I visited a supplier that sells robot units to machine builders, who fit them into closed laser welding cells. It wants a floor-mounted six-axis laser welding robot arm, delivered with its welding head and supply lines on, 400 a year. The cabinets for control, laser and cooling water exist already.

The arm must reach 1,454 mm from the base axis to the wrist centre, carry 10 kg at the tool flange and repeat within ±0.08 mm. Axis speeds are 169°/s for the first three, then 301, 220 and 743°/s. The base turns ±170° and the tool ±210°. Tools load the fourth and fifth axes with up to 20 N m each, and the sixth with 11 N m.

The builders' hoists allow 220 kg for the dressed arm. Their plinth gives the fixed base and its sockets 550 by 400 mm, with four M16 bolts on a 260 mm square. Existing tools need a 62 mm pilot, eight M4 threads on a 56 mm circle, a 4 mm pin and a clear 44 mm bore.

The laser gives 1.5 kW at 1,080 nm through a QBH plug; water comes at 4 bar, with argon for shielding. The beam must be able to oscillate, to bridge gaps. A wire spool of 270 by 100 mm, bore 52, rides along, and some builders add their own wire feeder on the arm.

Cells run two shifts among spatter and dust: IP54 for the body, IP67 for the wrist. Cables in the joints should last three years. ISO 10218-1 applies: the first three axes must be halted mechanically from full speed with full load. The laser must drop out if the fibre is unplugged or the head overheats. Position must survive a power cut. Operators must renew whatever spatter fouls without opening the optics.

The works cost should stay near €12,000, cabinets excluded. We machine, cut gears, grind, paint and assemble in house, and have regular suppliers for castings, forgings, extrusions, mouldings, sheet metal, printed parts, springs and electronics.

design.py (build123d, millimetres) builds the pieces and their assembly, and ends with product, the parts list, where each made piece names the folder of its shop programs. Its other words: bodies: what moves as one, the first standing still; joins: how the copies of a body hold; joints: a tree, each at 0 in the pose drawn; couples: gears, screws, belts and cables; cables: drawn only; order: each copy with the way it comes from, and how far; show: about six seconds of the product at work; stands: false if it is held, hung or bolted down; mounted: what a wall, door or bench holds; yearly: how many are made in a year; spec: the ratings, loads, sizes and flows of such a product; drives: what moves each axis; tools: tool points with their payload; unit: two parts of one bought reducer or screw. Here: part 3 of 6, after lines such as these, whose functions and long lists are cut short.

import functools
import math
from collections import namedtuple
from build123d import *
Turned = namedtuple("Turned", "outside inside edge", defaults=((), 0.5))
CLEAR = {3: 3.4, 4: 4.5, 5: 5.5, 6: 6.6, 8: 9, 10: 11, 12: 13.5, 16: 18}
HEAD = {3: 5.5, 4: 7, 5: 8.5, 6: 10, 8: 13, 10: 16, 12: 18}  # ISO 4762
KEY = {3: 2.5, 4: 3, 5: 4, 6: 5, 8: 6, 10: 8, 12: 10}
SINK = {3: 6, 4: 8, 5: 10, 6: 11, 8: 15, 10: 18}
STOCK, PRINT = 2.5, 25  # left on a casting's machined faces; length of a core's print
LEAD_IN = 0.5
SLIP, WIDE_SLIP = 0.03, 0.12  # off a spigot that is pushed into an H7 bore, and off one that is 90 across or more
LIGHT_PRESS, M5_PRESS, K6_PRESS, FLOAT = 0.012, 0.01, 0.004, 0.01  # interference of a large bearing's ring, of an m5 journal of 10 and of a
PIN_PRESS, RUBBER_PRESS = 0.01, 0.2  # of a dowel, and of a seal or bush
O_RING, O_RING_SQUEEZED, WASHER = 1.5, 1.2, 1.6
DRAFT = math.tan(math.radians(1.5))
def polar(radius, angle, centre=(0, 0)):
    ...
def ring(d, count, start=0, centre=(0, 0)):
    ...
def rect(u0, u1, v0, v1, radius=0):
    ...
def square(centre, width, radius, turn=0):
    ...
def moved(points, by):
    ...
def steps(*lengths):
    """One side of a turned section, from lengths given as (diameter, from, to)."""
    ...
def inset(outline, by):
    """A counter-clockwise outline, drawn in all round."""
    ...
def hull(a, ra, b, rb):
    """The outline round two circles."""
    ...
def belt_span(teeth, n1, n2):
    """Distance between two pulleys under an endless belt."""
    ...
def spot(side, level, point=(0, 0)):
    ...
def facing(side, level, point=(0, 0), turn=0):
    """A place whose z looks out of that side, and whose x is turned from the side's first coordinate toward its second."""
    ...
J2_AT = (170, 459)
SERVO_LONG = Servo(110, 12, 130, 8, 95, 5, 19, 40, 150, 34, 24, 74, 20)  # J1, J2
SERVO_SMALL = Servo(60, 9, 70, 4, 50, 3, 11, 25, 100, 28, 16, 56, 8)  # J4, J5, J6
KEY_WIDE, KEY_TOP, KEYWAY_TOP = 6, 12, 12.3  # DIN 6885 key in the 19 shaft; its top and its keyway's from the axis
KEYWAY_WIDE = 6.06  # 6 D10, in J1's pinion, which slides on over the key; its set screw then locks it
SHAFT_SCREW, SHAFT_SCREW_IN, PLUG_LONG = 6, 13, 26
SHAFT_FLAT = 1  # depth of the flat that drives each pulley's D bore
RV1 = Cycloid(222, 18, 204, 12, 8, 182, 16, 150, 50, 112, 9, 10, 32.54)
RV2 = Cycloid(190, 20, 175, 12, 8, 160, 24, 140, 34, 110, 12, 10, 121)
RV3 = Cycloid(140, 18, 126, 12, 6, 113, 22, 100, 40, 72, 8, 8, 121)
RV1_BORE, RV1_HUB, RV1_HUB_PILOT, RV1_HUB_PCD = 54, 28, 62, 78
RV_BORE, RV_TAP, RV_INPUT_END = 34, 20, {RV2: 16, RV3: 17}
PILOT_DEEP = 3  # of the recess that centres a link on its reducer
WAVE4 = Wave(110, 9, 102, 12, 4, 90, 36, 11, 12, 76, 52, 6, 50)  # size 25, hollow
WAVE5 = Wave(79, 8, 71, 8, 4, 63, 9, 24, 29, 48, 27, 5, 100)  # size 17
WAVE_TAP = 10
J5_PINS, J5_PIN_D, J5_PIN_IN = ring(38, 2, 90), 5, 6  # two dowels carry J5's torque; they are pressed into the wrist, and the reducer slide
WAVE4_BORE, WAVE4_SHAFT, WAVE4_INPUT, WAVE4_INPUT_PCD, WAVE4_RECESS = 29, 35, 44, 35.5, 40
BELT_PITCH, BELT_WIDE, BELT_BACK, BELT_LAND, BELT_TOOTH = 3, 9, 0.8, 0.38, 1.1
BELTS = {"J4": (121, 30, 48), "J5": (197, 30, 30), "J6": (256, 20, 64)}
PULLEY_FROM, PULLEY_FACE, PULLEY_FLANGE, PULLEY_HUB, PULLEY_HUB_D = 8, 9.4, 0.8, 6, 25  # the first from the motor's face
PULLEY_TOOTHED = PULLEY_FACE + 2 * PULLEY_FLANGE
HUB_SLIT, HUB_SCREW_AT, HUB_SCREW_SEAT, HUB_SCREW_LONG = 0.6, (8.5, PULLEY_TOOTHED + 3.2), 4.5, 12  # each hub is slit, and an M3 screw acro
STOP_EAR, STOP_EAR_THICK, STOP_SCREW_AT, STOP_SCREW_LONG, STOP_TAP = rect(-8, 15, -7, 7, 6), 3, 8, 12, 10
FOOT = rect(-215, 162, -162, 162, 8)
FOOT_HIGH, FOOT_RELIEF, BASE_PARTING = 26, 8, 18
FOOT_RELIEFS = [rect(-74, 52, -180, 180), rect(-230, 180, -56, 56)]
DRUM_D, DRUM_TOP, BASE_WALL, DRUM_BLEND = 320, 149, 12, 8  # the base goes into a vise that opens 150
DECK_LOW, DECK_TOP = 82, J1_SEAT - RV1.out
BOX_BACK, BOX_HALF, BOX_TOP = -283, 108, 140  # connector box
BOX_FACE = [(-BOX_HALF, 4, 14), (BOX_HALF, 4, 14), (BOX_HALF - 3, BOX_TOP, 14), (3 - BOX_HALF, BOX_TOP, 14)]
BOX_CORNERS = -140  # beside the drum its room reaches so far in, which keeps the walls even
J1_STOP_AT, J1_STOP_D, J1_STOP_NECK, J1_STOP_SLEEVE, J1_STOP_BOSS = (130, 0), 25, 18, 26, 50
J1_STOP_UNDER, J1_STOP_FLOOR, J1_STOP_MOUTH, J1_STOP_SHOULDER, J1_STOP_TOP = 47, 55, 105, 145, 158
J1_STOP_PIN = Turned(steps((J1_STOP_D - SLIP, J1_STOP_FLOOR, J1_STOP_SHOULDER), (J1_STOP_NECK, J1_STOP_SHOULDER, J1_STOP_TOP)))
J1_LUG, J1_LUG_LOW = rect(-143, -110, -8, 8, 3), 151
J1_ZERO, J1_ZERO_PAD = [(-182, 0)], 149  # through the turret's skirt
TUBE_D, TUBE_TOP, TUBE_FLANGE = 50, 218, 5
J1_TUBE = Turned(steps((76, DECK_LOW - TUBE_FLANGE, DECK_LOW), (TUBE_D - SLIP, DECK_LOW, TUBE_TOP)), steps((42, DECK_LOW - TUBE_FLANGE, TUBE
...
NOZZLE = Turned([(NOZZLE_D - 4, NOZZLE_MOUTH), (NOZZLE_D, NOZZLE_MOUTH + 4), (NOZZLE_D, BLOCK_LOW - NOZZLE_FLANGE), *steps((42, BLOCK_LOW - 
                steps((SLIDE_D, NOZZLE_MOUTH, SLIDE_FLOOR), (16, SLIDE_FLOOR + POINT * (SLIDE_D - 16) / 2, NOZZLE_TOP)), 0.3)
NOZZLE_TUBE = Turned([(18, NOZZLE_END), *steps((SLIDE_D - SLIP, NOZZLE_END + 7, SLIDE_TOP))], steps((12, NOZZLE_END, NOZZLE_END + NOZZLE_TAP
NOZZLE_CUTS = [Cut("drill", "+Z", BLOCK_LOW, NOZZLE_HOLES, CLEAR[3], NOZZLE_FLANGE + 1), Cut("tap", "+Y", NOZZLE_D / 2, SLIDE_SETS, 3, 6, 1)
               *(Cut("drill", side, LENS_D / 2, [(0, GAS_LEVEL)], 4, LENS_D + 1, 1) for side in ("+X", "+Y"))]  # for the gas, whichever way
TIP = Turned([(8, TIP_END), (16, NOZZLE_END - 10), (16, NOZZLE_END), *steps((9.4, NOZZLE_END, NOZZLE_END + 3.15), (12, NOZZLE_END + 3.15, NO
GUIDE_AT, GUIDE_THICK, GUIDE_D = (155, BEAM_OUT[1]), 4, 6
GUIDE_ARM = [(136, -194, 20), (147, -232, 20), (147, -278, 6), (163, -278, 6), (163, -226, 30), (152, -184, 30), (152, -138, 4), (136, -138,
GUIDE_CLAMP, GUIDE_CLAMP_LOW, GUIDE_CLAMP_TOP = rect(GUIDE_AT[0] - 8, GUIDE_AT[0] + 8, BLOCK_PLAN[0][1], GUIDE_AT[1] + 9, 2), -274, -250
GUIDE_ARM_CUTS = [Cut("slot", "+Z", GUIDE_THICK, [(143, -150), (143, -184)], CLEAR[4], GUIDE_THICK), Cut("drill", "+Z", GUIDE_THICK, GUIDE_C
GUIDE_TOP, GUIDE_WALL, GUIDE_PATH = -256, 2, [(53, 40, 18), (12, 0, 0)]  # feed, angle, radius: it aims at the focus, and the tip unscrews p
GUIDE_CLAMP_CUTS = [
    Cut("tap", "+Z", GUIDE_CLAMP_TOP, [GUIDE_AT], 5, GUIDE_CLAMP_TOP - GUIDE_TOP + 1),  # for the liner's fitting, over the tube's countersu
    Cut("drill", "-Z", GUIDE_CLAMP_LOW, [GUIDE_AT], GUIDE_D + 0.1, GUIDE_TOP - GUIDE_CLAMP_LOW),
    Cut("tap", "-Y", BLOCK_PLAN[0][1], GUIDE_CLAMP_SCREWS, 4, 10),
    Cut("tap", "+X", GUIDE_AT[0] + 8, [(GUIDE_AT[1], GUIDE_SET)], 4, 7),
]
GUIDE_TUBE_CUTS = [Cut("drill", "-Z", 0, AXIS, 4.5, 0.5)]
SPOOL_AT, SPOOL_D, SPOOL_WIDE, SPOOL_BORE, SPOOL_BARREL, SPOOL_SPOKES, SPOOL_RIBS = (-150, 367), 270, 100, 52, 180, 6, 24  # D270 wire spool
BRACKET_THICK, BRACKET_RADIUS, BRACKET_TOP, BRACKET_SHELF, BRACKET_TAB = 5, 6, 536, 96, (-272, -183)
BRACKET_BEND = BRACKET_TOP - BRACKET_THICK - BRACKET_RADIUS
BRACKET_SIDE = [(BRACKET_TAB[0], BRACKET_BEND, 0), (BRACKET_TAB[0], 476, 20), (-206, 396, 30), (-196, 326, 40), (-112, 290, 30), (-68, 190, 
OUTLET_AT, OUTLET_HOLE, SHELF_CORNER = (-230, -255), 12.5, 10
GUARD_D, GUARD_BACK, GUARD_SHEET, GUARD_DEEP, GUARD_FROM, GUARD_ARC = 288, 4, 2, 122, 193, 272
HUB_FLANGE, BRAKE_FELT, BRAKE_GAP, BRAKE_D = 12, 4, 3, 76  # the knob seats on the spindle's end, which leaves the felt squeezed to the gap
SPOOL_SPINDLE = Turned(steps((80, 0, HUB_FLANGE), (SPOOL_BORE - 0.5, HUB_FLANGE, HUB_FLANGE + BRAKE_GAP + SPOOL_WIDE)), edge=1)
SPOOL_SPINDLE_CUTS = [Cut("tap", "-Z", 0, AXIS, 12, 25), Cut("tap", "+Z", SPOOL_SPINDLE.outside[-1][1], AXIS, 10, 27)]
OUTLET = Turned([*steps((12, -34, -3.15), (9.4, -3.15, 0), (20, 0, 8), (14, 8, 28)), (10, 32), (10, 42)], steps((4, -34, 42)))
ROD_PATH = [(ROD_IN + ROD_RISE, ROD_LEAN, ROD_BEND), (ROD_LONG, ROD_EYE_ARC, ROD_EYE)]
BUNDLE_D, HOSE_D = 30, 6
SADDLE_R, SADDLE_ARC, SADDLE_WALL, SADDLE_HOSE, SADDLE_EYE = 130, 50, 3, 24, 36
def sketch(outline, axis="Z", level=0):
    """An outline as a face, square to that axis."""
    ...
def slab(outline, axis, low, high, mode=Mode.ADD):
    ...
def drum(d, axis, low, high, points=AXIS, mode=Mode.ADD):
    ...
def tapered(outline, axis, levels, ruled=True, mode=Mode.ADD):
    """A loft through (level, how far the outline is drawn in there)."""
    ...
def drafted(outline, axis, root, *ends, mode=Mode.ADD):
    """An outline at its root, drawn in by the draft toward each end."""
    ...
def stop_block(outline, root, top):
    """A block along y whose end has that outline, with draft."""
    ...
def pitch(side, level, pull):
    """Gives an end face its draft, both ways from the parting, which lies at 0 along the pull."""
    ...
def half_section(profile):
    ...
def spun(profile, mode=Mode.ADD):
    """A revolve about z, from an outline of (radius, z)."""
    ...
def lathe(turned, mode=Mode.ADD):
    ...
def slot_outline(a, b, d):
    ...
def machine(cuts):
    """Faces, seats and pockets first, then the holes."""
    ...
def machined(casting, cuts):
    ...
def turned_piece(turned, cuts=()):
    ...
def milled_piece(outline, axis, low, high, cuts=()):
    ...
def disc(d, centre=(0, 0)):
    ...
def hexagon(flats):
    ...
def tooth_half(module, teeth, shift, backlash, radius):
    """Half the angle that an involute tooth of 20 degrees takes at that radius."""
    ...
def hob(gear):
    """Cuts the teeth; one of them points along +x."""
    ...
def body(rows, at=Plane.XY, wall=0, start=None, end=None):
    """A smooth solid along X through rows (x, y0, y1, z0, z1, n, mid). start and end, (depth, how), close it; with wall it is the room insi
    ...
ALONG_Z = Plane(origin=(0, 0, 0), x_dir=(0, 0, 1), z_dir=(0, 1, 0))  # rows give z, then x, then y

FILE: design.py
# ---------------------------------------------------------------- base
@functools.cache
def base_outside():
    r = DRUM_D / 2
    with BuildPart() as blend:
        spun([(r - 4, FOOT_HIGH - 1), (r + 2 * DRUM_BLEND, FOOT_HIGH - 1), (r + 1.6, FOOT_HIGH + 1.5, DRUM_BLEND), (r, FOOT_HIGH + 3 * DRUM_BLEND), (r - 4, FOOT_HIGH + 3 * DRUM_BLEND)])
        drafted(inset(FOOT, 2), "Z", FOOT_HIGH - 2, DRUM_TOP, mode=Mode.INTERSECT)
    with BuildPart() as base:
        tapered(FOOT, "Z", [(-STOCK, 0.6), (BASE_PARTING, 0), (FOOT_HIGH, 0.3)])
        chamfer(base.faces().sort_by(Axis.Z)[-1].edges(), 1.5)
        for relief in FOOT_RELIEFS:
            tapered(relief, "Z", [(-2 * STOCK, -4), (FOOT_RELIEF, 0)], mode=Mode.SUBTRACT)
        spun([(0, BASE_PARTING + 2), (r + 1.5, BASE_PARTING + 2), (r - 1.5, DRUM_TOP, 3), (r - BASE_WALL - 1, DRUM_TOP, 3), (r - BASE_WALL - 3, DECK_TOP - 3, 8), (87, DECK_TOP - 3, 3), (85, DECK_TOP + PILOT_DEEP + STOCK), (0, DECK_TOP + PILOT_DEEP + STOCK)])
        box = slab(BOX_FACE, "X", BOX_BACK - STOCK, -100, Mode.PRIVATE)
        add(box - spun([(0, -5), (r - 6, -5), (r - 6, DRUM_TOP), (0, DRUM_TOP)], Mode.PRIVATE))
        add(boss(J1_STOP_BOSS, "+Z", J1_STOP_MOUTH, DECK_LOW + 6, J1_STOP_AT))
        add([blend.part, boss(14, "+Z", J1_ZERO_PAD, BOX_TOP - 4, *J1_ZERO)])
    return base.part


@functools.cache
def base_room():
    """Under the deck, and through the connector box"""
    r = DRUM_D / 2 - BASE_WALL
    with BuildPart() as box:
        slab(inset(BOX_FACE, BASE_WALL), "X", BOX_BACK - 30, BOX_CORNERS)
        drum(DRUM_D + 2, "Z", 0, DRUM_TOP, mode=Mode.SUBTRACT)
    with BuildPart() as room:
        spun([(0, -30), (r - 2, -30), (r, FOOT_RELIEF), (r - 1.5, DECK_LOW + 3, 10), (74, DECK_LOW + 3, 3), (71, DECK_LOW - STOCK), (TUBE_D / 2 - STOCK, DECK_LOW - STOCK), (TUBE_D / 2 - STOCK - 1.2, DECK_TOP + 25), (0, DECK_TOP + 25)])
        rib = slab([(84, DECK_LOW + 6, 0), (84, DECK_LOW, 0), (r + 3, 46, 0), (r + 3, DECK_LOW + 6, 0)], "Y", -5, 5, Mode.PRIVATE)
        add([Rot(0, 0, 30 + 60 * k) * rib for k in range(6)], mode=Mode.SUBTRACT)
        add(boss(BASE_CLIP_BOSS, "-Z", BASE_CLIP_SEAT - STOCK, DECK_LOW + 6, BASE_CLIP_AT), mode=Mode.SUBTRACT)
        add(boss(J1_STOP_BOSS, "-Z", J1_STOP_UNDER, DECK_LOW + 6, J1_STOP_AT), mode=Mode.SUBTRACT)
        add(box.part)
        slab(rect(-56, 56, 22, 72, 12), "X", -r - 30, -r + 30)
    return room.part


def make_base():
    with BuildPart() as base:
        add(base_outside())
        add(base_room(), mode=Mode.SUBTRACT)
        machine(BASE_CUTS)
    return base.part


def make_connector_plate():
    with BuildPart() as plate:
        slab(BOX_FACE, "Z", 0, PLATE)
        for window in SOCKET_WINDOWS:
            slab(window, "Z", 0, PLATE, Mode.SUBTRACT)
        machine(CONNECTOR_PLATE_CUTS)
    return plate.part


def bare_board(size, holes):
    with BuildPart() as board:
        with BuildSketch():
            Rectangle(*size)
            with Locations(*holes):
                Circle(1.6, mode=Mode.SUBTRACT)
        extrude(amount=BOARD)
    return board.part


def make_battery_board():
    return bare_board(BATTERY_BOARD_SIZE, BATTERY_BOARD_HOLES)


def make_j1_tube():
    return turned_piece(J1_TUBE, J1_TUBE_CUTS)


# ---------------------------------------------------------------- stops
def make_j1_stop_pin():
    return turned_piece(J1_STOP_PIN)


def make_j1_stop_sleeve():
    return ring_piece(J1_STOP_SLEEVE, J1_STOP_NECK - RUBBER_PRESS, J1_STOP_SHOULDER, J1_STOP_TOP, 0)


def make_stop_pad(size):
    block = rect(-size.thick, 0, -size.wide / 2, size.wide / 2, 2)
    with BuildPart() as pad:
        drafted(block, "Z", 0, STOP_EAR_THICK - size.high)
        for outline in (block, STOP_EAR):
            slab(outline, "Z", 0, STOP_EAR_THICK)
        drum(CLEAR[4], "Z", 0, STOP_EAR_THICK, [(STOP_SCREW_AT, 0)], Mode.SUBTRACT)
    return pad.part


# ---------------------------------------------------------------- turret
def bowl(wall):
    """The turret's wall, drawn in by so much: ovals that lean forward as they rise."""
    ovals = [Wire([Edge.make_ellipse((front - BOWL_BACK) / 2 - wall + 0.1, half - wall, Plane(((front + BOWL_BACK) / 2, 0, z), (-1, 0, 0), (0, 0, 1)))]) for z, front, half in BOWL]
    return Solid.make_loft(ovals)


@functools.cache
def turret_wall():
    """The bowl with its pads, still solid; the turret is parted on its middle plane."""
    with BuildPart() as wall:
        add(bowl(0))
        slab(BOWL_SIDE, "X", -250, 350, Mode.INTERSECT)
        tapered(BOWL_TOP, "Y", [(y, -DRAFT * abs(y)) for y in (-200, 0, 200)], mode=Mode.SUBTRACT)
        drafted(inset(BRACKET_PAD, -1.5), "Y", -120, BRACKET_SEAT - STOCK)
        drafted(inset(JUNCTION, -3), "Y", 105, JUNCTION_FACE + STOCK)
        drafted(JUNCTION_ROOM, "Y", JUNCTION_FACE + STOCK + 1, JUNCTION_FLOOR + STOCK, mode=Mode.SUBTRACT)
        drafted(moved(inset(BULKHEAD_BODY, -2.5), JUNCTION_BLOCK), "Y", JUNCTION_FLOOR + 2 * STOCK, JUNCTION_FLOOR - JUNCTION_WALL, mode=Mode.SUBTRACT)
    return wall.part

@functools.cache
def turret_frame():
    """Collar, web and cheek, with what stands on them."""
    with BuildPart() as web:
        slab(CHEEK_WEB, "Y", WEB_NEAR, WEB_FAR)
        for outline, reach in CHEEK_RIBS:
            drafted(outline, "Y", WEB_NEAR + 2, reach)
        add(bowl(BOWL_WALL / 2), mode=Mode.INTERSECT)
        drafted(WEB_SHOULDER, "Y", WEB_NEAR + 2, WEB_FAR)
        for stop in J2_STOPS:
            stop_block(stop, WEB_FAR - 2, J2_STOP_TOP)
    with BuildPart() as cheek:
        r, low = CHEEK_D / 2, -CHEEK_BOSS - STOCK
        spun([(0, low), (73, low, 2), (75, 0, 9), (r + 1, 0), (r + 1 - DRAFT * CHEEK_THICK, CHEEK_THICK, 0), (r - 3.5, CHEEK_THICK), (r - 4, CHEEK_THICK + STOCK), (0, CHEEK_THICK + STOCK)])
    with BuildPart() as frame:
        spun(COLLAR)
        drafted(J1_LUG, "Z", 163, J1_LUG_LOW)
        add([web.part, facing("+Y", 0, J2_AT) * cheek.part])
        drafted(J2_LUG, "Y", 0, CHEEK_THICK - 4)
        drafted(square(J1_MOTOR_AT, 113, 15, J1_MOTOR_WAY), "Z", 168, J1_PAD + STOCK)
    return frame.part


def eye_pad():
    return drafted(rect(EYE_AT[0] - EYE_PAD / 2, EYE_AT[0] + EYE_PAD / 2, BOWL_RIM - 24, EYE_SEAT + STOCK, 2), "Y", EYE_AT[1] + 13, EYE_AT[1] - 13, mode=Mode.PRIVATE)


@functools.cache
def turret_rooms():
    """What its cores fill, each with its prints: the bowl, the gear chamber with the J1 motor's hole, and the cheek's bore."""
    with BuildPart() as inside:
        add(bowl(BOWL_WALL))
        drafted(BOWL_PRINT, "Y", 0, -200, 200, mode=Mode.INTERSECT)
        drafted(inset(JUNCTION_ROOM, -1.5), "Y", 100, JUNCTION_FLOOR - JUNCTION_WALL)
    with BuildPart() as chamber:
        spun(CHAMBER)
        drum(SERVO_LONG.pilot - 7, "Z", 174, J1_PAD + 12, [J1_MOTOR_AT])
    with BuildPart() as bore:
        step, wide = CHEEK_THICK - RV2.spigot - 1 + STOCK, RV2.spigot_d / 2 - STOCK
        spun([(0, -CHEEK_BOSS - PRINT), (43, -CHEEK_BOSS - PRINT), (45, 2), (55, 2), (55, step), (wide, step), (wide, CHEEK_THICK), (wide - 2, CHEEK_THICK + PRINT), (0, CHEEK_THICK + PRINT)])
    return [inside.part, chamber.part, facing("+Y", 0, J2_AT) * bore.part]


@functools.cache
def turret_casting():
    wall, frame, (inside, *bores) = turret_wall(), turret_frame(), turret_rooms()
    with BuildPart() as turret:
        add(wall)
        add(inside, mode=Mode.SUBTRACT)
        add([frame, eye_pad()])
        add(bores, mode=Mode.SUBTRACT)
    return turret.part


def make_turret():
    return machined(turret_casting(), TURRET_CUTS)


def make_junction_cover():
    return milled_piece(JUNCTION, "Z", 0, LID, JUNCTION_COVER_CUTS)


def make_trunk_bracket():
    angle = [(0, 0, PLATE + BRACKET_RADIUS), (TRUNK_BRACKET_FOOT, 0, 0), (TRUNK_BRACKET_FOOT, PLATE, 0), (PLATE, PLATE, BRACKET_RADIUS), (PLATE, TRUNK_BRACKET_HIGH, 0), (0, TRUNK_BRACKET_HIGH, 0)]
    with BuildPart() as bracket:
        slab(angle, "Y", -TRUNK_BRACKET_HALF, TRUNK_BRACKET_HALF)
        fillet(bracket.edges().filter_by(Axis.Z).group_by(Axis.X)[-1] + bracket.edges().filter_by(Axis.X).group_by(Axis.Z)[-1], TRUNK_BRACKET_CORNER)
        machine(TRUNK_BRACKET_CUTS)
    return bracket.part


def make_centre_gear():
    with BuildPart() as gear:
        lathe(J1_GEAR_BLANK)
        machine(J1_GEAR_CUTS)
        hob(J1_GEAR)
    return gear.part


def make_j1_pinion():
    with BuildPart() as pinion:
        lathe(J1_PINION_BLANK)
        slab(rect(0, KEYWAY_TOP, -KEYWAY_WIDE / 2, KEYWAY_WIDE / 2), "Z", J1_PINION.low, J1_PINION_TOP, Mode.SUBTRACT)
        machine(J1_PINION_CUTS)
        hob(J1_PINION)
    return pinion.part


# ---------------------------------------------------------------- upper arm
def boss(d, side, face, root, point):
    """A round pad that stands out to its face, with draft."""
    high = abs(face - root)
    return facing(side, root, point) * Solid.make_cone(d / 2 + 2 * DRAFT * high, d / 2, high)


@functools.cache
def arm_outside():
    with BuildPart() as arm:
        add(body(ARM_ROWS, ALONG_Z, **ARM_ENDS))
        add([boss(d, "-Y", face - PILOT_DEEP - STOCK, 112, at) for d, face, at in ((160, J2_FACE, (0, 0)), (114, J3_FACE, J3_AT))])
        for outline, near in ARM_LUGS:
            tapered(outline, "Y", [(near, 0), (ARM_PARTING, -2.4)])
        pads = [boss(ARM_PLUG + 14, "+Y", ARM_CORE_FACE, 160, at) for at in ARM_CORE_HOLES]
        add([pad.fillet(ARM_PAD_ROUND, pad.edges().sort_by(Axis.Y)[-1:]) for pad in pads] + [boss(22, "+Y", ARM_CLIP_FACE + STOCK, 155, at) for at in ARM_CLIPS])
    return arm.part


@functools.cache
def arm_cores():
    with BuildPart() as core:
        add(body(ARM_ROOM, ALONG_Z, start=(16, "flat"), end=(12, "flat")))
        add([boss(ARM_PLUG - 9, "+Y", ARM_CORE_FACE + 25, 150, at) for at in ARM_CORE_HOLES])
    return [core.part, *(boss(d - 4, "+Y", 165, floor, at) for d, floor, at in ARM_RECESSES)]


def make_upper_arm():
    with BuildPart() as arm:
        add(arm_outside())
        add(arm_cores(), mode=Mode.SUBTRACT)
        machine(ARM_CUTS)
    return arm.part


# ---------------------------------------------------------------- elbow
@functools.cache
def elbow_outside():
    """Parted on the plane of J4's axis that lies square to J3's; each pad and lug reaches to that plane."""
    r, collar, front = ELBOW_D / 2, BARREL_FRONT - BARREL_COLLAR, BARREL_FRONT + STOCK + 1
    with BuildPart() as hub:
        spun([(0, ELBOW_NEAR - STOCK), (r - 0.5, ELBOW_NEAR - STOCK), (r + 0.5, 0), (r - 1, ELBOW_FAR, 2), (RV3.flange_d / 2 + 1.5, ELBOW_FAR), (RV3.flange_d / 2 + 1, ELBOW_FAR + STOCK), (0, ELBOW_FAR + STOCK)])
    with BuildPart() as barrel:
        spun([(0, CASE_FLOOR + 3), (BARREL_D / 2, CASE_FLOOR + 3), (BARREL_D / 2, collar - 4, 3), (BARREL_COLLAR_D / 2, collar, 2), (BARREL_COLLAR_D / 2, front + 1), (0, front + 1)])
        pitch("+Z", front, "X")
    with BuildPart() as case:
        slab(BELT_CASE, "X", CASE_BACK - STOCK, CASE_FRONT + 8)
        pitch("+X", CASE_FRONT + 6, "Y")
    with BuildPart() as hood_seat:
        drafted(inset(HOOD_FLANGE, -2), "Y", 0, HOOD_SEAT + STOCK)
        for low, high in ((-41, -8), (8, 41)):
            drafted(moved(rect(low, high, -42, 42, 6), HOOD_BLOCK), "Y", HOOD_SEAT + 5, 30, mode=Mode.SUBTRACT)
    with BuildPart() as elbow:
        add([facing("+Y", 0) * hub.part, body(NECK_ROWS, ALONG_Z), facing("+X", 0, J4_AT) * barrel.part, case.part, hood_seat.part])
        add([boss(NECK_COVER_D, "-Y", NECK_SEAT - STOCK, -10, NECK_HOLE), boss(ARM_PLUG + 14, "+Y", NECK_CORE_FACE, 20, NECK_CORE_HOLE)])
        drafted(ELBOW_LUG, "Y", 0, ELBOW_FAR - 6)
        stop_block(J3_STOP, 0, J3_STOP_TOP)
        drafted(J3_STOP_WEB, "Y", 0, ELBOW_FAR - 10)
        drafted(rect(REAR_PAD_AT[0] - 24, REAR_PAD_AT[0] + 31, 66, REAR_PAD_SEAT + STOCK, 2), "Y", 0, REAR_PAD_AT[1] - 21, REAR_PAD_AT[1] + 21)
        for x, _ in moved(PAD_SCREWS[::2], FRONT_PAD_AT):
            drafted(rect(x - 9, x + 9, 236, FRONT_PAD_SEAT + STOCK, 2), "Y", 0, FRONT_PAD_AT[1] - 28, FRONT_PAD_AT[1] + 28)
        for (x, _, z), (_, face, _), low in zip(ROD_FEET, ROD_SETS, (236, 20)):
            drafted(rect(x - 14, x + 19, low, z, 3), "Y", 0, face)
        drafted(rect(ELBOW_EYE_AT[0] - 10, ELBOW_EYE_AT[0] + 22, 40, ELBOW_EYE_SEAT + STOCK, 2), "Y", 0, ELBOW_EYE_AT[1] + 10)
    return elbow.part


@functools.cache
def elbow_cores():
    """The neck, J3's bore, and J4's bore with the belt case; each has a print at both ends"""
    with BuildPart() as neck:
        add(body(NECK_ROOM, ALONG_Z))
        add([boss(NECK_COVER_D - 23, "-Y", NECK_SEAT - PRINT, 0, NECK_HOLE), boss(ARM_PLUG - 9, "+Y", NECK_CORE_FACE + PRINT, 20, NECK_CORE_HOLE)])
    with BuildPart() as hub:
        near, far, step = J3_PLATE_SPIGOT / 2 - STOCK, RV3.spigot_d / 2 - STOCK, ELBOW_FAR - RV3.spigot - 1 + STOCK
        spun([(0, ELBOW_NEAR - PRINT), (near - 2, ELBOW_NEAR - PRINT), (near, ELBOW_NEAR), (near, step), (far, step), (far, ELBOW_FAR), (far - 2, ELBOW_FAR + PRINT), (0, ELBOW_FAR + PRINT)])
    with BuildPart() as barrel:
        drafted(inset(BELT_CASE, CASE_RIM - 0.3), "X", CASE_BACK - 8, CASE_FLOOR + 1)
        drum(73, "X", CASE_FLOOR - STOCK, CASE_FLOOR + 3, [J4_MOTOR_AT], Mode.SUBTRACT)
        drum(WAVE4.flange_d + 2 - 2 * STOCK, "X", CASE_BACK, J4_SEAT - STOCK, [J4_AT])
        drum(WAVE4.body_d - 2 * STOCK, "X", CASE_BACK, BARREL_FRONT + 2 * PRINT, [J4_AT])
        pitch("+X", BARREL_FRONT + STOCK + PRINT, "Y")
    return [neck.part, facing("+Y", 0) * hub.part, barrel.part]


@functools.cache
def elbow_casting():
    return elbow_outside() - elbow_cores()


def make_elbow():
    return machined(elbow_casting(), ELBOW_CUTS)


def make_j3_motor_plate():
    return turned_piece(J3_PLATE_BLANK, J3_PLATE_CUTS)


def make_neck_cover():
    return milled_piece(disc(NECK_COVER_D, NECK_HOLE), "Z", 0, LID, NECK_COVER_CUTS)


@functools.cache
def belt_cover_outside():
    with BuildPart() as cover:
        tapered(BELT_CASE, "X", BELT_COVER_SKIN, False)
    return cover.part


@functools.cache
def belt_cover_room():
    with BuildPart() as room:
        tapered(BELT_CASE, "X", BELT_COVER_ROOM)
        add(boss(LINER_D + 11, "+X", 86, 73, J4_AT), mode=Mode.SUBTRACT)
        add(boss(LINER_D - 6, "-X", 73, 88, J4_AT))
    return room.part


def make_belt_cover():
    return machined(belt_cover_outside() - belt_cover_room(), BELT_COVER_CUTS)


@functools.cache
def hood_shapes():
    """The hood's outside, and the room in it."""
    with BuildPart() as outside:
        tapered(HOOD_OUTLINE, "Y", HOOD_SKIN)
        drafted(inset(HOOD_FLANGE, -0.3), "Y", HOOD_SEAT - STOCK, HOOD_HEADS + 1.5)
    with BuildPart() as room:
        tapered(HOOD_OUTLINE, "Y", HOOD_ROOM)
    return outside.part, room.part


def make_hood():
    outside, room = hood_shapes()
    return machined(outside - room, HOOD_CUTS)


def make_pad():
    return milled_piece(PAD_OUTLINE, "Z", 0, PAD_THICK, PAD_CUTS)


def make_pad_plate():
    return milled_piece(PAD_OUTLINE, "Z", 0, REAR_PAD_PLATE, PAD_PLATE_CUTS)


def make_j4_spindle():
    return turned_piece(J4_SPINDLE, J4_SPINDLE_CUTS)


def make_j4_liner():
    return turned_piece(Turned(steps((LINER_D, LINER_FROM, LINER_TO)), steps((LINER_D - 2 * LINER_WALL, LINER_FROM, LINER_TO)), 0))


# ---------------------------------------------------------------- forearm
@functools.cache
def forearm_outside():
    """Parted on its middle plane."""
    wide, floor = FOREARM_HALF + STOCK, CHEEK_FACE - 0.5
    with BuildPart() as forearm:
        tapered(FOREARM_SIDE, "Y", [(-wide, 0), (0, -FOREARM_CROWN), (wide, 0)])
        add(body(ROOT_ROWS))
        pitch("-X", ROOT_FACE - STOCK - 1, "Y")
        slab(rect(FORK_FROM, 800, -FORK_HALF, FORK_HALF, 12), "Z", -120, 120, Mode.SUBTRACT)
        add(boss(J5_BOSS_D, "+Y", J5_BOSS, -FORK_HALF - 1, J5_AT))
        for joint, (_, s) in MOTOR_SIDE.items():
            drafted(inset(FOREARM_SIDE, FOREARM_RIM - 0.3), "Y", s * (wide + 1), s * floor, mode=Mode.SUBTRACT)
            drafted(moved(MOTOR_PLATE, MOTOR_AT[joint]), "Y", s * (CHEEK_FACE - 2), s * (CHEEK_FACE + STOCK))
        add(boss(2 * TINE_R - 2 * FOREARM_RIM + 3, "+Y", J5_BEARING_AT + J5_BEARING[2], CHEEK_FACE - 2, J5_AT))
        add([boss(J5_SEAL[1] - 2 * STOCK, side, -s * 58, -s * 80, J5_AT) for side, s in MOTOR_SIDE.values()], mode=Mode.SUBTRACT)
    return forearm.part


@functools.cache
def forearm_cores():
    """The motors' room, with prints at the root, the throat and both windows; and the ways under the belly to the root's two lowest screws"""
    with BuildPart() as room:
        slab(inset(FOREARM_SIDE, FOREARM_WALL), "Y", -FORK_HALF, FORK_HALF)
        slab(rect(ROOT_INSIDE + 3, FORK_FROM - FOREARM_WALL, -100, 100), "Z", -100, 100, Mode.INTERSECT)
        add(body(ROOT_ROOM))
        slab(rect(-26, 26, -70, -11, 9), "X", ROOT_INSIDE - 1, 372, Mode.SUBTRACT)
        drum(WAVE4_BORE + 1, "X", ROOT_FACE - PRINT - 1, ROOT_INSIDE + 5)
        pitch("-X", ROOT_FACE - PRINT, "Y")
        slab(THROAT, "X", FORK_FROM - 20, FORK_FROM + PRINT)
        for joint, (_, s) in MOTOR_SIDE.items():
            drafted(moved(inset(MOTOR_WINDOW, -0.5), MOTOR_AT[joint]), "Y", s * (FORK_HALF - 10), s * FOREARM_HALF)
    with BuildPart() as ways:
        for y, z in ROOT_SCREWS[4:]:
            slab(slot_outline((y, z), (y, z - 8), 14), "X", ROOT_INSIDE, 372)
            slab(rect(y - 7, y + 7, -70, z - 8), "X", 296, 372)
    return [room.part, ways.part]


@functools.cache
def forearm_casting():
    return forearm_outside() - forearm_cores()


def make_forearm():
    return machined(forearm_casting(), FOREARM_CUTS)


@functools.cache
def cover_shapes(joint):
    """A side cover's outside, and the room in it."""
    s = MOTOR_SIDE[joint][1]
    with BuildPart() as outside:
        tapered(FOREARM_SIDE, "Y", [(s * level, by) for level, by in COVER_SKIN], False)
    with BuildPart() as room:
        tapered(FOREARM_SIDE, "Y", [(s * level, by) for level, by in COVER_ROOM])
    return outside.part, room.part


def side_cover(joint):
    outside, room = cover_shapes(joint)
    return machined(outside - room, cover_cuts(joint))


def make_j5_cover():
    return side_cover("J5")


def make_j6_cover():
    return side_cover("J6")


def make_throat_cover():
    return milled_piece(THROAT_COVER, "Z", 0, LID, THROAT_COVER_CUTS)


def make_motor_plate():
    return milled_piece(MOTOR_PLATE, "Z", 0, MOTOR_PLATE_THICK, MOTOR_PLATE_CUTS)


# ---------------------------------------------------------------- wrist
@functools.cache
def wrist_outside():
    """Parted on the plane of its two axes."""
    with BuildPart() as pad:
        drum(75, "Y", 0, WRIST_HALF + STOCK + 1)
        pitch("+Y", WRIST_HALF + STOCK + 0.5, "X")
    with BuildPart() as wrist:
        slab(WRIST_SIDE, "Y", -WRIST_HALF - 1, WRIST_HALF + 1)
        slab(inset(WRIST_PLAN, -0.2), "Z", -100, 50, Mode.INTERSECT)
        for side, level in (("+Y", WRIST_HALF), ("-Y", -WRIST_HALF), ("+Z", WRIST_TOP + STOCK + 0.5), ("-Z", CAP_TOP - STOCK - 0.5)):
            pitch(side, level, "X")
        add(pad.part)
    return wrist.part


@functools.cache
def wrist_core():
    """Both bores, with a print at each of their three mouths; and the reducer's pocket. The prints' ends are cones, for their draft."""
    seat, room, bore = (d / 2 - STOCK for d in (J6_BEARING[1], GEAR_ROOM_D, SLEEVE_D))
    low, high = CAP_TOP - PRINT, WRIST_TOP + PRINT
    with BuildPart() as core:
        spun([(0, low - 8), (seat - 2, low), (seat, CAP_TOP - 4), (seat, J6_BEARING_TOP - STOCK), (room, J6_BEARING_TOP - STOCK), (room, GEAR_ROOM_TOP - STOCK), (bore, GEAR_ROOM_TOP - STOCK), (bore, WRIST_TOP + 4), (bore - 2, high), (0, high + 4)])
        for side, r, floor, end in (("+Y", CROSS_ROOM_D / 2 - STOCK, J5_OUT_HEADS + STOCK, WRIST_HALF + PRINT), ("-Y", WAVE5.body_d / 2 - 1, 2 + STOCK - J5_FACE, WRIST_HALF + 2 * PRINT)):
            add(facing(side, 0) * spun([(0, floor), (r, floor), (r, WRIST_HALF + 4), (r - 2, end), (0, end + r / 5)], Mode.PRIVATE))
    return core.part


@functools.cache
def wrist_casting():
    return wrist_outside() - wrist_core()


def make_wrist():
    return machined(wrist_casting(), WRIST_CUTS)


def make_wrist_cap():
    return milled_piece(CAP_PLAN, "Z", CAP_FACE, J6_BEARING_AT, CAP_CUTS)


def make_flange():
    return turned_piece(FLANGE, FLANGE_CUTS)


def make_j6_gear():
    with BuildPart() as gear:
        lathe(J6_GEAR_BLANK)
        machine(J6_GEAR_CUTS)
        hob(J6_GEAR)
    return gear.part

def make_j6_pinion():
    with BuildPart() as pinion:
        lathe(J6_SHAFT)
        machine(J6_SHAFT_CUTS)
        hob(J6_PINION)
    return pinion.part


def make_trunnion():
    return turned_piece(TRUNNION, TRUNNION_CUTS)


def make_cartridge():
    return turned_piece(CARTRIDGE, CARTRIDGE_CUTS)


def make_wrist_lid():
    return milled_piece(WRIST_LID, "Z", 0, LID, WRIST_LID_CUTS)


def make_sleeve():
    return turned_piece(SLEEVE)


# ---------------------------------------------------------------- laser head
def make_head_mount():
    return milled_piece(MOUNT_PLAN, "Z", BODY_LOW, MOUNT_TOP, MOUNT_CUTS)


def make_head_body():
    return milled_piece(BODY_PLAN, "Z", BODY_LOW, BODY_TOP, BODY_CUTS)


def make_collimator():
    return milled_piece(COLLIMATOR_SIDE, "Y", COLLIMATOR_NEAR, BODY_FAR, COLLIMATOR_CUTS)


def make_lens_block():
    return milled_piece(BLOCK_PLAN, "Z", BLOCK_LOW, BODY_LOW, BLOCK_CUTS)


def make_driver_plate():
    return milled_piece(DRIVER_PLATE, "Y", DRIVER_SEAT, BODY_NEAR, DRIVER_PLATE_CUTS)


def make_driver_cover():
    return milled_piece(DRIVER_BOX, "Y", DRIVER_FACE, BODY_NEAR, DRIVER_COVER_CUTS)


def make_head_board():
    return bare_board(HEAD_BOARD_SIZE, HEAD_BOARD_HOLES)


def make_shield():
    return milled_piece(SHIELD, "Z", 0, SHIELD_THICK, SHIELD_CUTS)


def make_probe_cover():
    return milled_piece(PROBE_COVER, "Z", 0, LID, PROBE_COVER_CUTS)


def make_nozzle():
    return turned_piece(NOZZLE, NOZZLE_CUTS)


def make_nozzle_tube():
    return turned_piece(NOZZLE_TUBE)


def make_lens_ring():
    return turned_piece(LENS_RING)


def make_window_drawer():
    return milled_piece(DRAWER_FACE, "Y", DRAWER_CUTS[0].level, BLOCK_FAR + DRAWER_FRONT, DRAWER_CUTS)


def make_nozzle_tip():
    return turned_piece(TIP)


def make_guide_arm():
    return milled_piece(GUIDE_ARM, "Z", 0, GUIDE_THICK, GUIDE_ARM_CUTS)


def make_guide_clamp():
    return milled_piece(GUIDE_CLAMP, "Z", GUIDE_CLAMP_LOW, GUIDE_CLAMP_TOP, GUIDE_CLAMP_CUTS)


def bent_path(moves):
    """Lines and arcs that start up the z axis and bend toward +x, from (feed, angle, radius)."""
    at, way, edges = (0, 0), 90, []
    for feed, angle, radius in moves:
        end = polar(feed, way, at)
        edges.append(Edge.make_line(spot("Y", 0, at), spot("Y", 0, end)))
        centre, at = polar(radius, way - 90, end), end
        if angle:
            arc = [polar(radius, way + 90 - angle * k / 2, centre) for k in range(3)]
            edges.append(Edge.make_three_point_arc(*(spot("Y", 0, p) for p in arc)))
            at, way = arc[2], way - angle
    return Wire(edges)


def make_guide_tube():
    with BuildPart() as tube:
        with BuildSketch():
            Circle(GUIDE_D / 2)
            Circle(GUIDE_D / 2 - GUIDE_WALL, mode=Mode.SUBTRACT)
        sweep(path=bent_path(GUIDE_PATH))
        machine(GUIDE_TUBE_CUTS)
    return tube.part


# ---------------------------------------------------------------- spool set and hangers
def make_spool_bracket():
    near, bend = BRACKET_SEAT - BRACKET_THICK, BRACKET_THICK + BRACKET_RADIUS
    shelf = [(BRACKET_SEAT, BRACKET_BEND, 0), (BRACKET_SEAT, BRACKET_TOP, bend), (near - BRACKET_SHELF, BRACKET_TOP, 0), (near - BRACKET_SHELF, BRACKET_TOP - BRACKET_THICK, 0), (near, BRACKET_TOP - BRACKET_THICK, BRACKET_RADIUS), (near, BRACKET_BEND, 0)]
    with BuildPart() as bracket:
        slab(shelf, "X", *BRACKET_TAB)
        fillet(bracket.edges().filter_by(Axis.Z).group_by(Axis.Y)[0], SHELF_CORNER)
        slab(BRACKET_SIDE, "Y", near, BRACKET_SEAT)
        drum(CLEAR[8], "Y", near, BRACKET_SEAT, BRACKET_SCREWS, Mode.SUBTRACT)
        drum(CLEAR[12], "Y", near, BRACKET_SEAT, [SPOOL_AT], Mode.SUBTRACT)
        drum(OUTLET_HOLE, "Z", BRACKET_BEND, BRACKET_TOP, [OUTLET_AT], Mode.SUBTRACT)
    return bracket.part


def make_spool_spindle():
    return turned_piece(SPOOL_SPINDLE, SPOOL_SPINDLE_CUTS)


def make_guard_back():
    with BuildPart() as back:
        with BuildSketch():
            Circle(GUARD_D / 2)
            Circle(CLEAR[12] / 2, mode=Mode.SUBTRACT)
        extrude(amount=GUARD_BACK)
    return back.part


def make_guard_band():
    with BuildPart() as band:
        revolve(half_section(rect(GUARD_D / 2 - GUARD_SHEET, GUARD_D / 2, 0, GUARD_DEEP)), Axis.Z, GUARD_ARC)
    return band.part


def make_brake_washer():
    return turned_piece(Turned(steps((BRAKE_D, 0, BRAKE_FELT)), steps((SPOOL_BORE, 0, BRAKE_FELT)), 0))


def make_wire_outlet():
    return turned_piece(OUTLET)


def make_hanger_rod():
    with BuildPart() as rod:
        with BuildSketch():
            Circle(ROD_D / 2)
        sweep(path=bent_path(ROD_PATH))
    return rod.part


def make_saddle():
    r, bend = BUNDLE_D / 2 + 1, Axis((0, 0, -SADDLE_R), (0, 1, 0))
    with BuildPart() as saddle:
        with BuildSketch(Plane.YZ, mode=Mode.PRIVATE) as trough:
            Circle(r + SADDLE_WALL)
            Circle(r, mode=Mode.SUBTRACT)
            Rectangle(60, 30, align=(Align.CENTER, Align.MIN), mode=Mode.SUBTRACT)
        revolve(trough.sketch.face().rotate(bend, -SADDLE_ARC / 2), bend, SADDLE_ARC)
        drum(2 * r + 4 * SADDLE_WALL, "X", -9, 9)  # the strap
        drum(HOSE_D + 7, "X", -24, 24, [(0, SADDLE_HOSE)])
        drum(14, "Y", -2, 2, [(0, SADDLE_EYE)])
        drum(10, "Y", -r - 9, r + 9)
        drum(2 * r + 1, "X", -9, 9, mode=Mode.SUBTRACT)
        drum(HOSE_D + 1.5, "X", -24, 24, [(0, SADDLE_HOSE)], Mode.SUBTRACT)
        drum(7, "Y", -2, 2, [(0, SADDLE_EYE)], Mode.SUBTRACT)
    return saddle.part


# ---------------------------------------------------------------- bought: drives
def ring_piece(outside, inside, low, high, edge=0.3):
    return turned_piece(Turned(steps((outside, low, high)), steps((inside, low, high)), edge))


def flat(d, low, high, way=180):
    """Cuts the flat on a shaft that a pulley's D bore lies on."""
    slab(square(polar(d - SHAFT_FLAT, way), d, 0, way), "Z", low, high, Mode.SUBTRACT)


def finned(servo, low, high):
    """A length of a servo's frame: round, with four flats and shallow fins."""
    wide = servo.frame
    with BuildSketch(Plane.XY.offset(low), mode=Mode.PRIVATE) as frame:
        Rectangle(wide, wide)
        Circle(wide * (0.527 if wide > 100 else 0.62), mode=Mode.INTERSECT)
        if wide > 100:
            with Locations(*[Location(p, a) for a in range(6, 360, 12) for p in [polar(wide * 0.527, a)]]):
                Rectangle(9, 4, mode=Mode.SUBTRACT)
    extrude(frame.sketch, high - low)


def make_stator(servo):
    """The shaft looks along +z from the flange's face, and the plugs lie toward +x."""
    back, half, holes = servo.brake - servo.length, servo.frame / 2, ring(servo.pcd, 4, 45)
    with BuildPart() as stator:
        slab(square((0, 0), servo.frame, servo.frame / 11), "Z", -servo.flange, 0)
        lathe(Turned(steps((servo.pilot - SLIP, -1, servo.pilot_high))))
        finned(servo, back, -servo.flange)
        slab(rect(half - 8, half + servo.plug, -half / 3, half / 3, 3), "Z", back, back + PLUG_LONG)
        drum(half + 1, "Z", back + 8, -servo.flange - 4, mode=Mode.SUBTRACT)
        drum(servo.shaft + 0.1, "Z", back, servo.pilot_high, mode=Mode.SUBTRACT)
        drum(servo.screw if servo is SERVO_SMALL else CLEAR[servo.screw], "Z", -servo.flange, 0, holes, Mode.SUBTRACT)
    return stator.part


def make_rotor(servo):
    back, end = servo.brake - servo.length, servo.shaft_long
    with BuildPart() as rotor:
        lathe(Turned(steps((servo.shaft - 0.02, -servo.length - 6, back + 9), (servo.frame / 2, back + 9, -servo.flange - 5), (servo.shaft - 0.02, -servo.flange - 5, end))))
        if servo is not SERVO_SMALL:
            slab(slot_outline((0, end - 26), (0, end - 6), KEY_WIDE - 0.04), "X", 7, KEY_TOP)
            drum(SHAFT_SCREW, "Z", end - SHAFT_SCREW_IN, end, mode=Mode.SUBTRACT)
        else:
            flat(servo.shaft, PULLEY_FROM, end)
    return rotor.part


def make_brake(servo):
    back, front = -servo.length, servo.brake - servo.length
    with BuildPart() as brake:
        finned(servo, back + 8, front)
        lathe(Turned(steps((servo.frame - 2, back, back + 8)), edge=servo.frame / 40))
        drum(servo.shaft + 0.1, "Z", back, front, mode=Mode.SUBTRACT)
    return brake.part


def make_encoder(servo):
    front, back, half = -servo.length, -servo.length - servo.cap, servo.frame / 2
    with BuildPart() as encoder:
        lathe(Turned(steps((servo.cap_d, back, front - 6), (min(servo.cap_d + 14, servo.frame - 2), front - 6, front)), edge=2))
        slab(rect(servo.cap_d / 2 - 8, half + servo.plug / 2, -half / 4, half / 4, 2), "Z", back + 3, front - 1)
        drum(servo.shaft + 4, "Z", front - 8, front, mode=Mode.SUBTRACT)
    return encoder.part


def make_cycloid_case(unit):
    nose = unit.out - 7
    with BuildPart() as case:
        lathe(Turned(steps((unit.spigot_d - WIDE_SLIP, -unit.spigot, 0), (unit.flange_d, 0, unit.flange), (unit.spigot_d, unit.flange, nose)),
                     steps((unit.carrier_d + 0.2, -unit.spigot, -6), (unit.carrier_d + 8.2, -6, nose - 12), (unit.carrier_d + 0.2, nose - 12, nose))))
        drum(CLEAR[unit.screw], "Z", 0, unit.flange, ring(unit.pcd, unit.count), Mode.SUBTRACT)
    return case.part


def make_cycloid_carrier(unit):
    back, nose = 2 - unit.spigot, unit.out - 7
    inside = steps((90.2, back, -12.1), (96.2, -12.1, -9.9), (RV1_BORE, -9.9, unit.out)) if unit is RV1 else steps((RV_BORE, back, unit.out))
    with BuildPart() as carrier:
        lathe(Turned(steps((unit.carrier_d - WIDE_SLIP, back, -5.9), (unit.carrier_d + 8, -5.9, nose - 12.1), (unit.carrier_d - WIDE_SLIP, nose - 12.1, unit.out)), inside))
        drum(unit.out_screw, "Z", unit.out - RV_TAP, unit.out, ring(unit.out_pcd, unit.out_count), Mode.SUBTRACT)
    return carrier.part


def make_cycloid_hub():
    with BuildPart() as hub:
        lathe(Turned(steps((RV1_HUB_PILOT - SLIP, -RV1_HUB - 6, -RV1_HUB), (90, -RV1_HUB, -12), (96, -12, -10)), steps((RV1_BORE, -RV1_HUB - 6, -10))))
        drum(5, "Z", -RV1_HUB, 10 - RV1_HUB, J1_GEAR_SCREWS, Mode.SUBTRACT)
    return hub.part


def make_cycloid_input(unit, motor_face):
    """The input gear, on the motor's keyed shaft; the motor's face lies so far behind the seat."""
    start, shaft_end = 8 - motor_face, SERVO_LONG.shaft_long - motor_face
    with BuildPart() as gear:
        lathe(Turned(steps((RV_BORE - 2, start, -10), (20, -10, RV_INPUT_END[unit])), steps((SERVO_LONG.shaft, start, shaft_end), (CLEAR[SHAFT_SCREW], shaft_end, RV_INPUT_END[unit]))))
        slab(rect(0, KEYWAY_TOP, -KEY_WIDE / 2, KEY_WIDE / 2), "Z", start, shaft_end, Mode.SUBTRACT)
    return gear.part


def make_wave_case(unit):
    cup = 5 - unit.back
    with BuildPart() as case:
        lathe(Turned(steps((unit.body_d - 2, -unit.back, -unit.flange), (unit.flange_d, -unit.flange, 0), (unit.body_d - SLIP, 0, unit.front)),
                     steps(((WAVE4_INPUT if unit is WAVE4 else SERVO_SMALL.shaft) + 0.2, -unit.back, cup - 1), (unit.out_d + 0.2, cup - 1, unit.front)), 0.4))
        drum(CLEAR[unit.screw], "Z", -unit.flange, 0, ring(unit.pcd, unit.count), Mode.SUBTRACT)
    return case.part


def make_wave_output(unit):
    cup, floor = 5 - unit.back, unit.out - 14
    bore = steps((WAVE4_SHAFT + 0.2, floor, unit.out - 2.5), (WAVE4_RECESS, unit.out - 2.5, unit.out)) if unit is WAVE4 else steps((8, floor, unit.out))
    with BuildPart() as output:
        lathe(Turned(steps((unit.out_d - SLIP, cup, unit.out)), steps((unit.out_d - 3, cup, floor)) + bore, 0.4))
        drum(unit.out_screw, "Z", unit.out - WAVE_TAP, unit.out, ring(unit.out_pcd, 6), Mode.SUBTRACT)
        if unit is WAVE5:
            drum(J5_PIN_D + 2 * PIN_PRESS, "Z", unit.out - J5_PIN_IN - 1, unit.out, J5_PINS, Mode.SUBTRACT)
    return output.part


def make_wave_input(unit):
    cup = 5 - unit.back
    with BuildPart() as generator:
        if unit is WAVE4:
            start = CASE_FRONT - PULLEY_FROM - J4_SEAT
            lathe(Turned(steps((WAVE4_INPUT, start, cup), (unit.out_d - 3.2, cup, cup + 10), (WAVE4_SHAFT, cup + 10, unit.out - 4)), steps((WAVE4_BORE, start, unit.out - 4)), 0.4))
            drum(3, "Z", start, start + 7, ring(WAVE4_INPUT_PCD, 6), Mode.SUBTRACT)
        else:
            face = -CHEEK_FACE - J5_SEAT
            lathe(Turned(steps((SERVO_SMALL.shaft - 0.02, face - SERVO_SMALL.shaft_long, cup), (unit.out_d - 3.2, cup, cup + 10)), edge=0.4))
            flat(SERVO_SMALL.shaft, face - SERVO_SMALL.shaft_long, face - PULLEY_FROM)
    return generator.part


def make_pulley(teeth, bore, outer):
    """With one flange: on the inner side if it goes on before the belt, on the outer if after. It has a clamp hub; the hollow one is screwed on by its face."""
    d, top = teeth * BELT_PITCH / math.pi - 2 * BELT_LAND - 0.04, PULLEY_TOOTHED + PULLEY_HUB
    flange = outer * (PULLEY_TOOTHED - PULLEY_FLANGE)
    with BuildPart() as shaft:
        drum(bore, "Z", 0, top)
        if bore != WAVE4_BORE:
            flat(bore, 0, top)
    with BuildPart() as pulley:
        drum(d, "Z", 0, PULLEY_TOOTHED)
        drum(2.3, "Z", 0, PULLEY_TOOTHED, ring(d - 0.2, teeth), Mode.SUBTRACT)
        drum(d + 4, "Z", flange, flange + PULLEY_FLANGE)
        if bore == WAVE4_BORE:
            drum(CLEAR[3], "Z", 0, PULLEY_TOOTHED, ring(WAVE4_INPUT_PCD, 6), Mode.SUBTRACT)
        else:
            drum(PULLEY_HUB_D, "Z", PULLEY_TOOTHED, top)
            slab(rect(0, PULLEY_HUB_D, -HUB_SLIT / 2, HUB_SLIT / 2), "Z", PULLEY_TOOTHED, top, Mode.SUBTRACT)
            slab(rect(-PULLEY_HUB_D, PULLEY_HUB_D, 0, PULLEY_HUB_D), "Z", PULLEY_TOOTHED, PULLEY_TOOTHED + HUB_SLIT / 2, Mode.SUBTRACT)
            slab(rect(HUB_SCREW_AT[0] - SINK[3] / 2, PULLEY_HUB_D, HUB_SCREW_SEAT, PULLEY_HUB_D), "Z", PULLEY_TOOTHED, top, Mode.SUBTRACT)
            drum(CLEAR[3], "Y", 0, HUB_SCREW_SEAT, [HUB_SCREW_AT], Mode.SUBTRACT)
            drum(3, "Y", -PULLEY_HUB_D, 0, [HUB_SCREW_AT], Mode.SUBTRACT)
        if bore == J6_SHAFT_D:  # it reaches over the trunnion's nose, and stops on the bearing's inner ring
            nose = TRUNNION_END - CHEEK_FACE - PULLEY_FROM
            spun([(0, 0), (TRUNNION_NOSE_D / 2 + 1, 0), (TRUNNION_NOSE_D / 2 + 1, nose + 1), (SHOULDER_D / 2, nose + 1), (SHOULDER_D / 2, nose), (0, nose)], Mode.SUBTRACT)
        add(shaft.part, mode=Mode.SUBTRACT)
    return pulley.part


def make_belt(joint):
    """The driven pulley lies at the origin and the motor's along +x; one tooth lies on the -x side, pointing inward."""
    teeth, small, large = BELTS[joint]
    r1, r2, span = large * BELT_PITCH / math.tau, small * BELT_PITCH / math.tau, belt_span(*BELTS[joint])
    lean = math.degrees(math.acos((r1 - r2) / span))
    wrap, run = r1 * math.radians(180 - lean), span * math.sin(math.radians(lean))

    def along(s, out):
        far = min(abs(s), teeth * BELT_PITCH - abs(s))
        if far < wrap:
            x, y = polar(r1 + out, 180 - math.degrees(far / r1))
        elif far < wrap + run:
            x, y = polar(far - wrap, lean - 90, polar(r1 + out, lean))
        else:
            x, y = polar(r2 + out, lean - math.degrees((far - wrap - run) / r2), (span, 0))
        return x, y if far == s else -y, 0

    edges = []
    for s in (k * BELT_PITCH for k in range(teeth)):
        edges += [Edge.make_three_point_arc(along(s - 1, -BELT_LAND), along(s, -BELT_LAND - BELT_TOOTH), along(s + 1, -BELT_LAND)), Edge.make_line(along(s + 1, -BELT_LAND), along(s + BELT_PITCH - 1, -BELT_LAND))]
    with BuildPart() as belt:
        extrude(Face(sketch(hull((0, 0), r1 + BELT_BACK, (span, 0), r2 + BELT_BACK)).outer_wire(), [Wire(edges)]), BELT_WIDE, (0, 0, 1))
    return belt.part


def make_bevel(wheel):
    """One of a straight bevel pair; its cone's apex is the origin, and its body lies toward -z."""
    teeth, mate = BEVEL_TEETH if wheel else BEVEL_TEETH[::-1]
    cone, r, reach = math.atan2(teeth, mate), BEVEL_MODULE * teeth / 2, BEVEL_MODULE * math.hypot(teeth, mate) / 2
    virtual, inner = teeth / math.cos(cone), 1 - BEVEL_FACE / reach

    def at(high, side=0, size=1):
        radius = BEVEL_MODULE * (virtual / 2 + high)
        rise, across = polar(radius, side * tooth_half(BEVEL_MODULE, virtual, 0, BEVEL_THINNED, radius), (-BEVEL_MODULE * virtual / 2, 0))
        return Vector(r + rise * math.cos(cone), across, rise * math.sin(cone) - reach * math.cos(cone)) * size

    def tooth(size):
        flanks = [[at(high, side, size) for high in (-1.5, 0, 0.95)] for side in (-1, 1)]
        return Wire([*(Edge.make_three_point_arc(*flank) for flank in flanks), *(Edge.make_line(flanks[0][k], flanks[1][k]) for k in (0, 2))])

    toe, heel, back = ((p.X, p.Z) for p in (at(-1.25, size=inner - 0.01), at(-1.25, size=1.01), at(-2.4, size=1.01)))
    shoulder, end = J6_SHAFT_AT[1] - TRUNNION_BEARINGS[0] + SHIM, J6_SHAFT_AT[1] - CHEEK_FACE - SERVO_SMALL.shaft_long
    with BuildPart() as gear:
        if wheel:
            neck, hub = SHOULDER_D / 2, BEVEL_PIN[1] / 2
            spun([(J6_SHAFT_D / 2, BEVEL_FOOT), (neck, BEVEL_FOOT), (neck, BEVEL_FOOT + 1), (hub, BEVEL_FOOT + 1), (hub, back[1] - 1.5), back, heel, toe, (toe[0] - 1, toe[1] - 1.5), (J6_SHAFT_D / 2, toe[1] - 1.5)])
            drum(BEVEL_PIN[0], "X", -hub - 1, hub + 1, [(0, BEVEL_PIN_AT)], Mode.SUBTRACT)
        else:
            shank = (J6_SHAFT_D + M5_PRESS) / 2
            spun([(0, end), (shank - LEAD_IN, end), (shank, end + LEAD_IN), (shank, shoulder), (SHOULDER_D / 2, shoulder), heel, toe, (0, toe[1])])
            flat(J6_SHAFT_D, end, J6_SHAFT_AT[1] - TRUNNION_END, MOTOR_WAY["J6"] + 180)
        one = Solid.make_loft([tooth(inner), tooth(1)], True)
        add([Rot(0, 0, 360 * k / teeth) * one for k in range(teeth)])
    return gear.part


# ---------------------------------------------------------------- bought: bearings, seals and fasteners
def make_bearing_ring(size, outer):
    """One ring of a bearing; the row of balls or rollers is a ridge on the inner one."""
    bore, outside, wide = size
    pitch, ridge, half = (bore + outside) / 4, (outside - bore) / 10, wide / 2
    track = [(pitch + 0.05 * (outer - 0.5) + out, half + high) for out, high in ((0, -ridge), (ridge, 0), (0, ridge))]
    land, seat = (pitch + 0.25, outside / 2) if outer else (pitch - 0.25, bore / 2)
    with BuildPart() as one:
        spun([(seat, 0, 0.3), (land, 0), (land, half - ridge), *track, (land, half + ridge), (land, wide), (seat, wide, 0.3)])
    return one.part


def make_small_ring(size, outer):
    bore, outside, wide = size
    between = bore + 0.32 * (outside - bore)
    return ring_piece(outside, between + 0.1, 0, wide) if outer else ring_piece(between, bore, 0, wide, 0)


def make_seal(size):
    """A lip seal; its open side, toward the grease, looks along +z."""
    r, room, wide = (size[0] - RUBBER_PRESS) / 2, (size[1] - size[0]) / 2 + RUBBER_PRESS, size[2]
    shell = [(0.93, 0), (1, 0.1), (1, 0.9), (0.93, 1), (0.76, 1), (0.72, 0.95), (0.72, 0.28)]
    lip = [(0.3, 0.28), (0.25, 0.42), (0.4, 0.6), (0.36, 0.88), (0.23, 0.95), (0, 0.72), (0.2, 0.28), (0.22, 0)]
    with BuildPart() as seal:
        spun([(r + a * room, b * wide) for a, b in shell] + [(r + a * wide, b * wide) for a, b in lip])
    return seal.part


def make_core_plug(d):
    r, low = d / 2 + 0.04, -7 if d > BEAM_PLUG else -BEAM_PLUG_SEAT
    with BuildPart() as plug:
        spun([(0, low), (r, low, 2), (r, -1), (r - 1, -1), (r - 1, low + 1, 1), (0, low + 1)])
    return plug.part


def make_o_ring(inside):
    with BuildPart() as o_ring:
        Torus((inside + O_RING) / 2, O_RING / 2)
    return o_ring.part


@functools.cache
def make_screw(standard, m, length):
    r, key = m / 2, {"ISO4762": KEY[m], "ISO7380": 2 * m / 3, "ISO4026": m / 2}[standard]
    head = {"ISO4762": [(HEAD[m] / 2, 0), (HEAD[m] / 2, 0.9 * m), (HEAD[m] / 2 - 0.1 * m, m)], "ISO7380": [(0.95 * m, 0), (0.95 * m, 0.12 * m), (0.7 * m, 0.42 * m, 0.8 * m), (0.42 * m, 0.55 * m)], "ISO4026": []}[standard]
    high = head[-1][1] if head else 0
    with BuildPart() as screw:
        spun([(0, -length), (0.76 * r, -length), (r, 0.24 * r - length), (r, 0), *head, (0, high)])
        slab(hexagon(key), "Z", high - (0.35 if standard == "ISO7380" else 0.55) * m, high, Mode.SUBTRACT)
    return screw.part
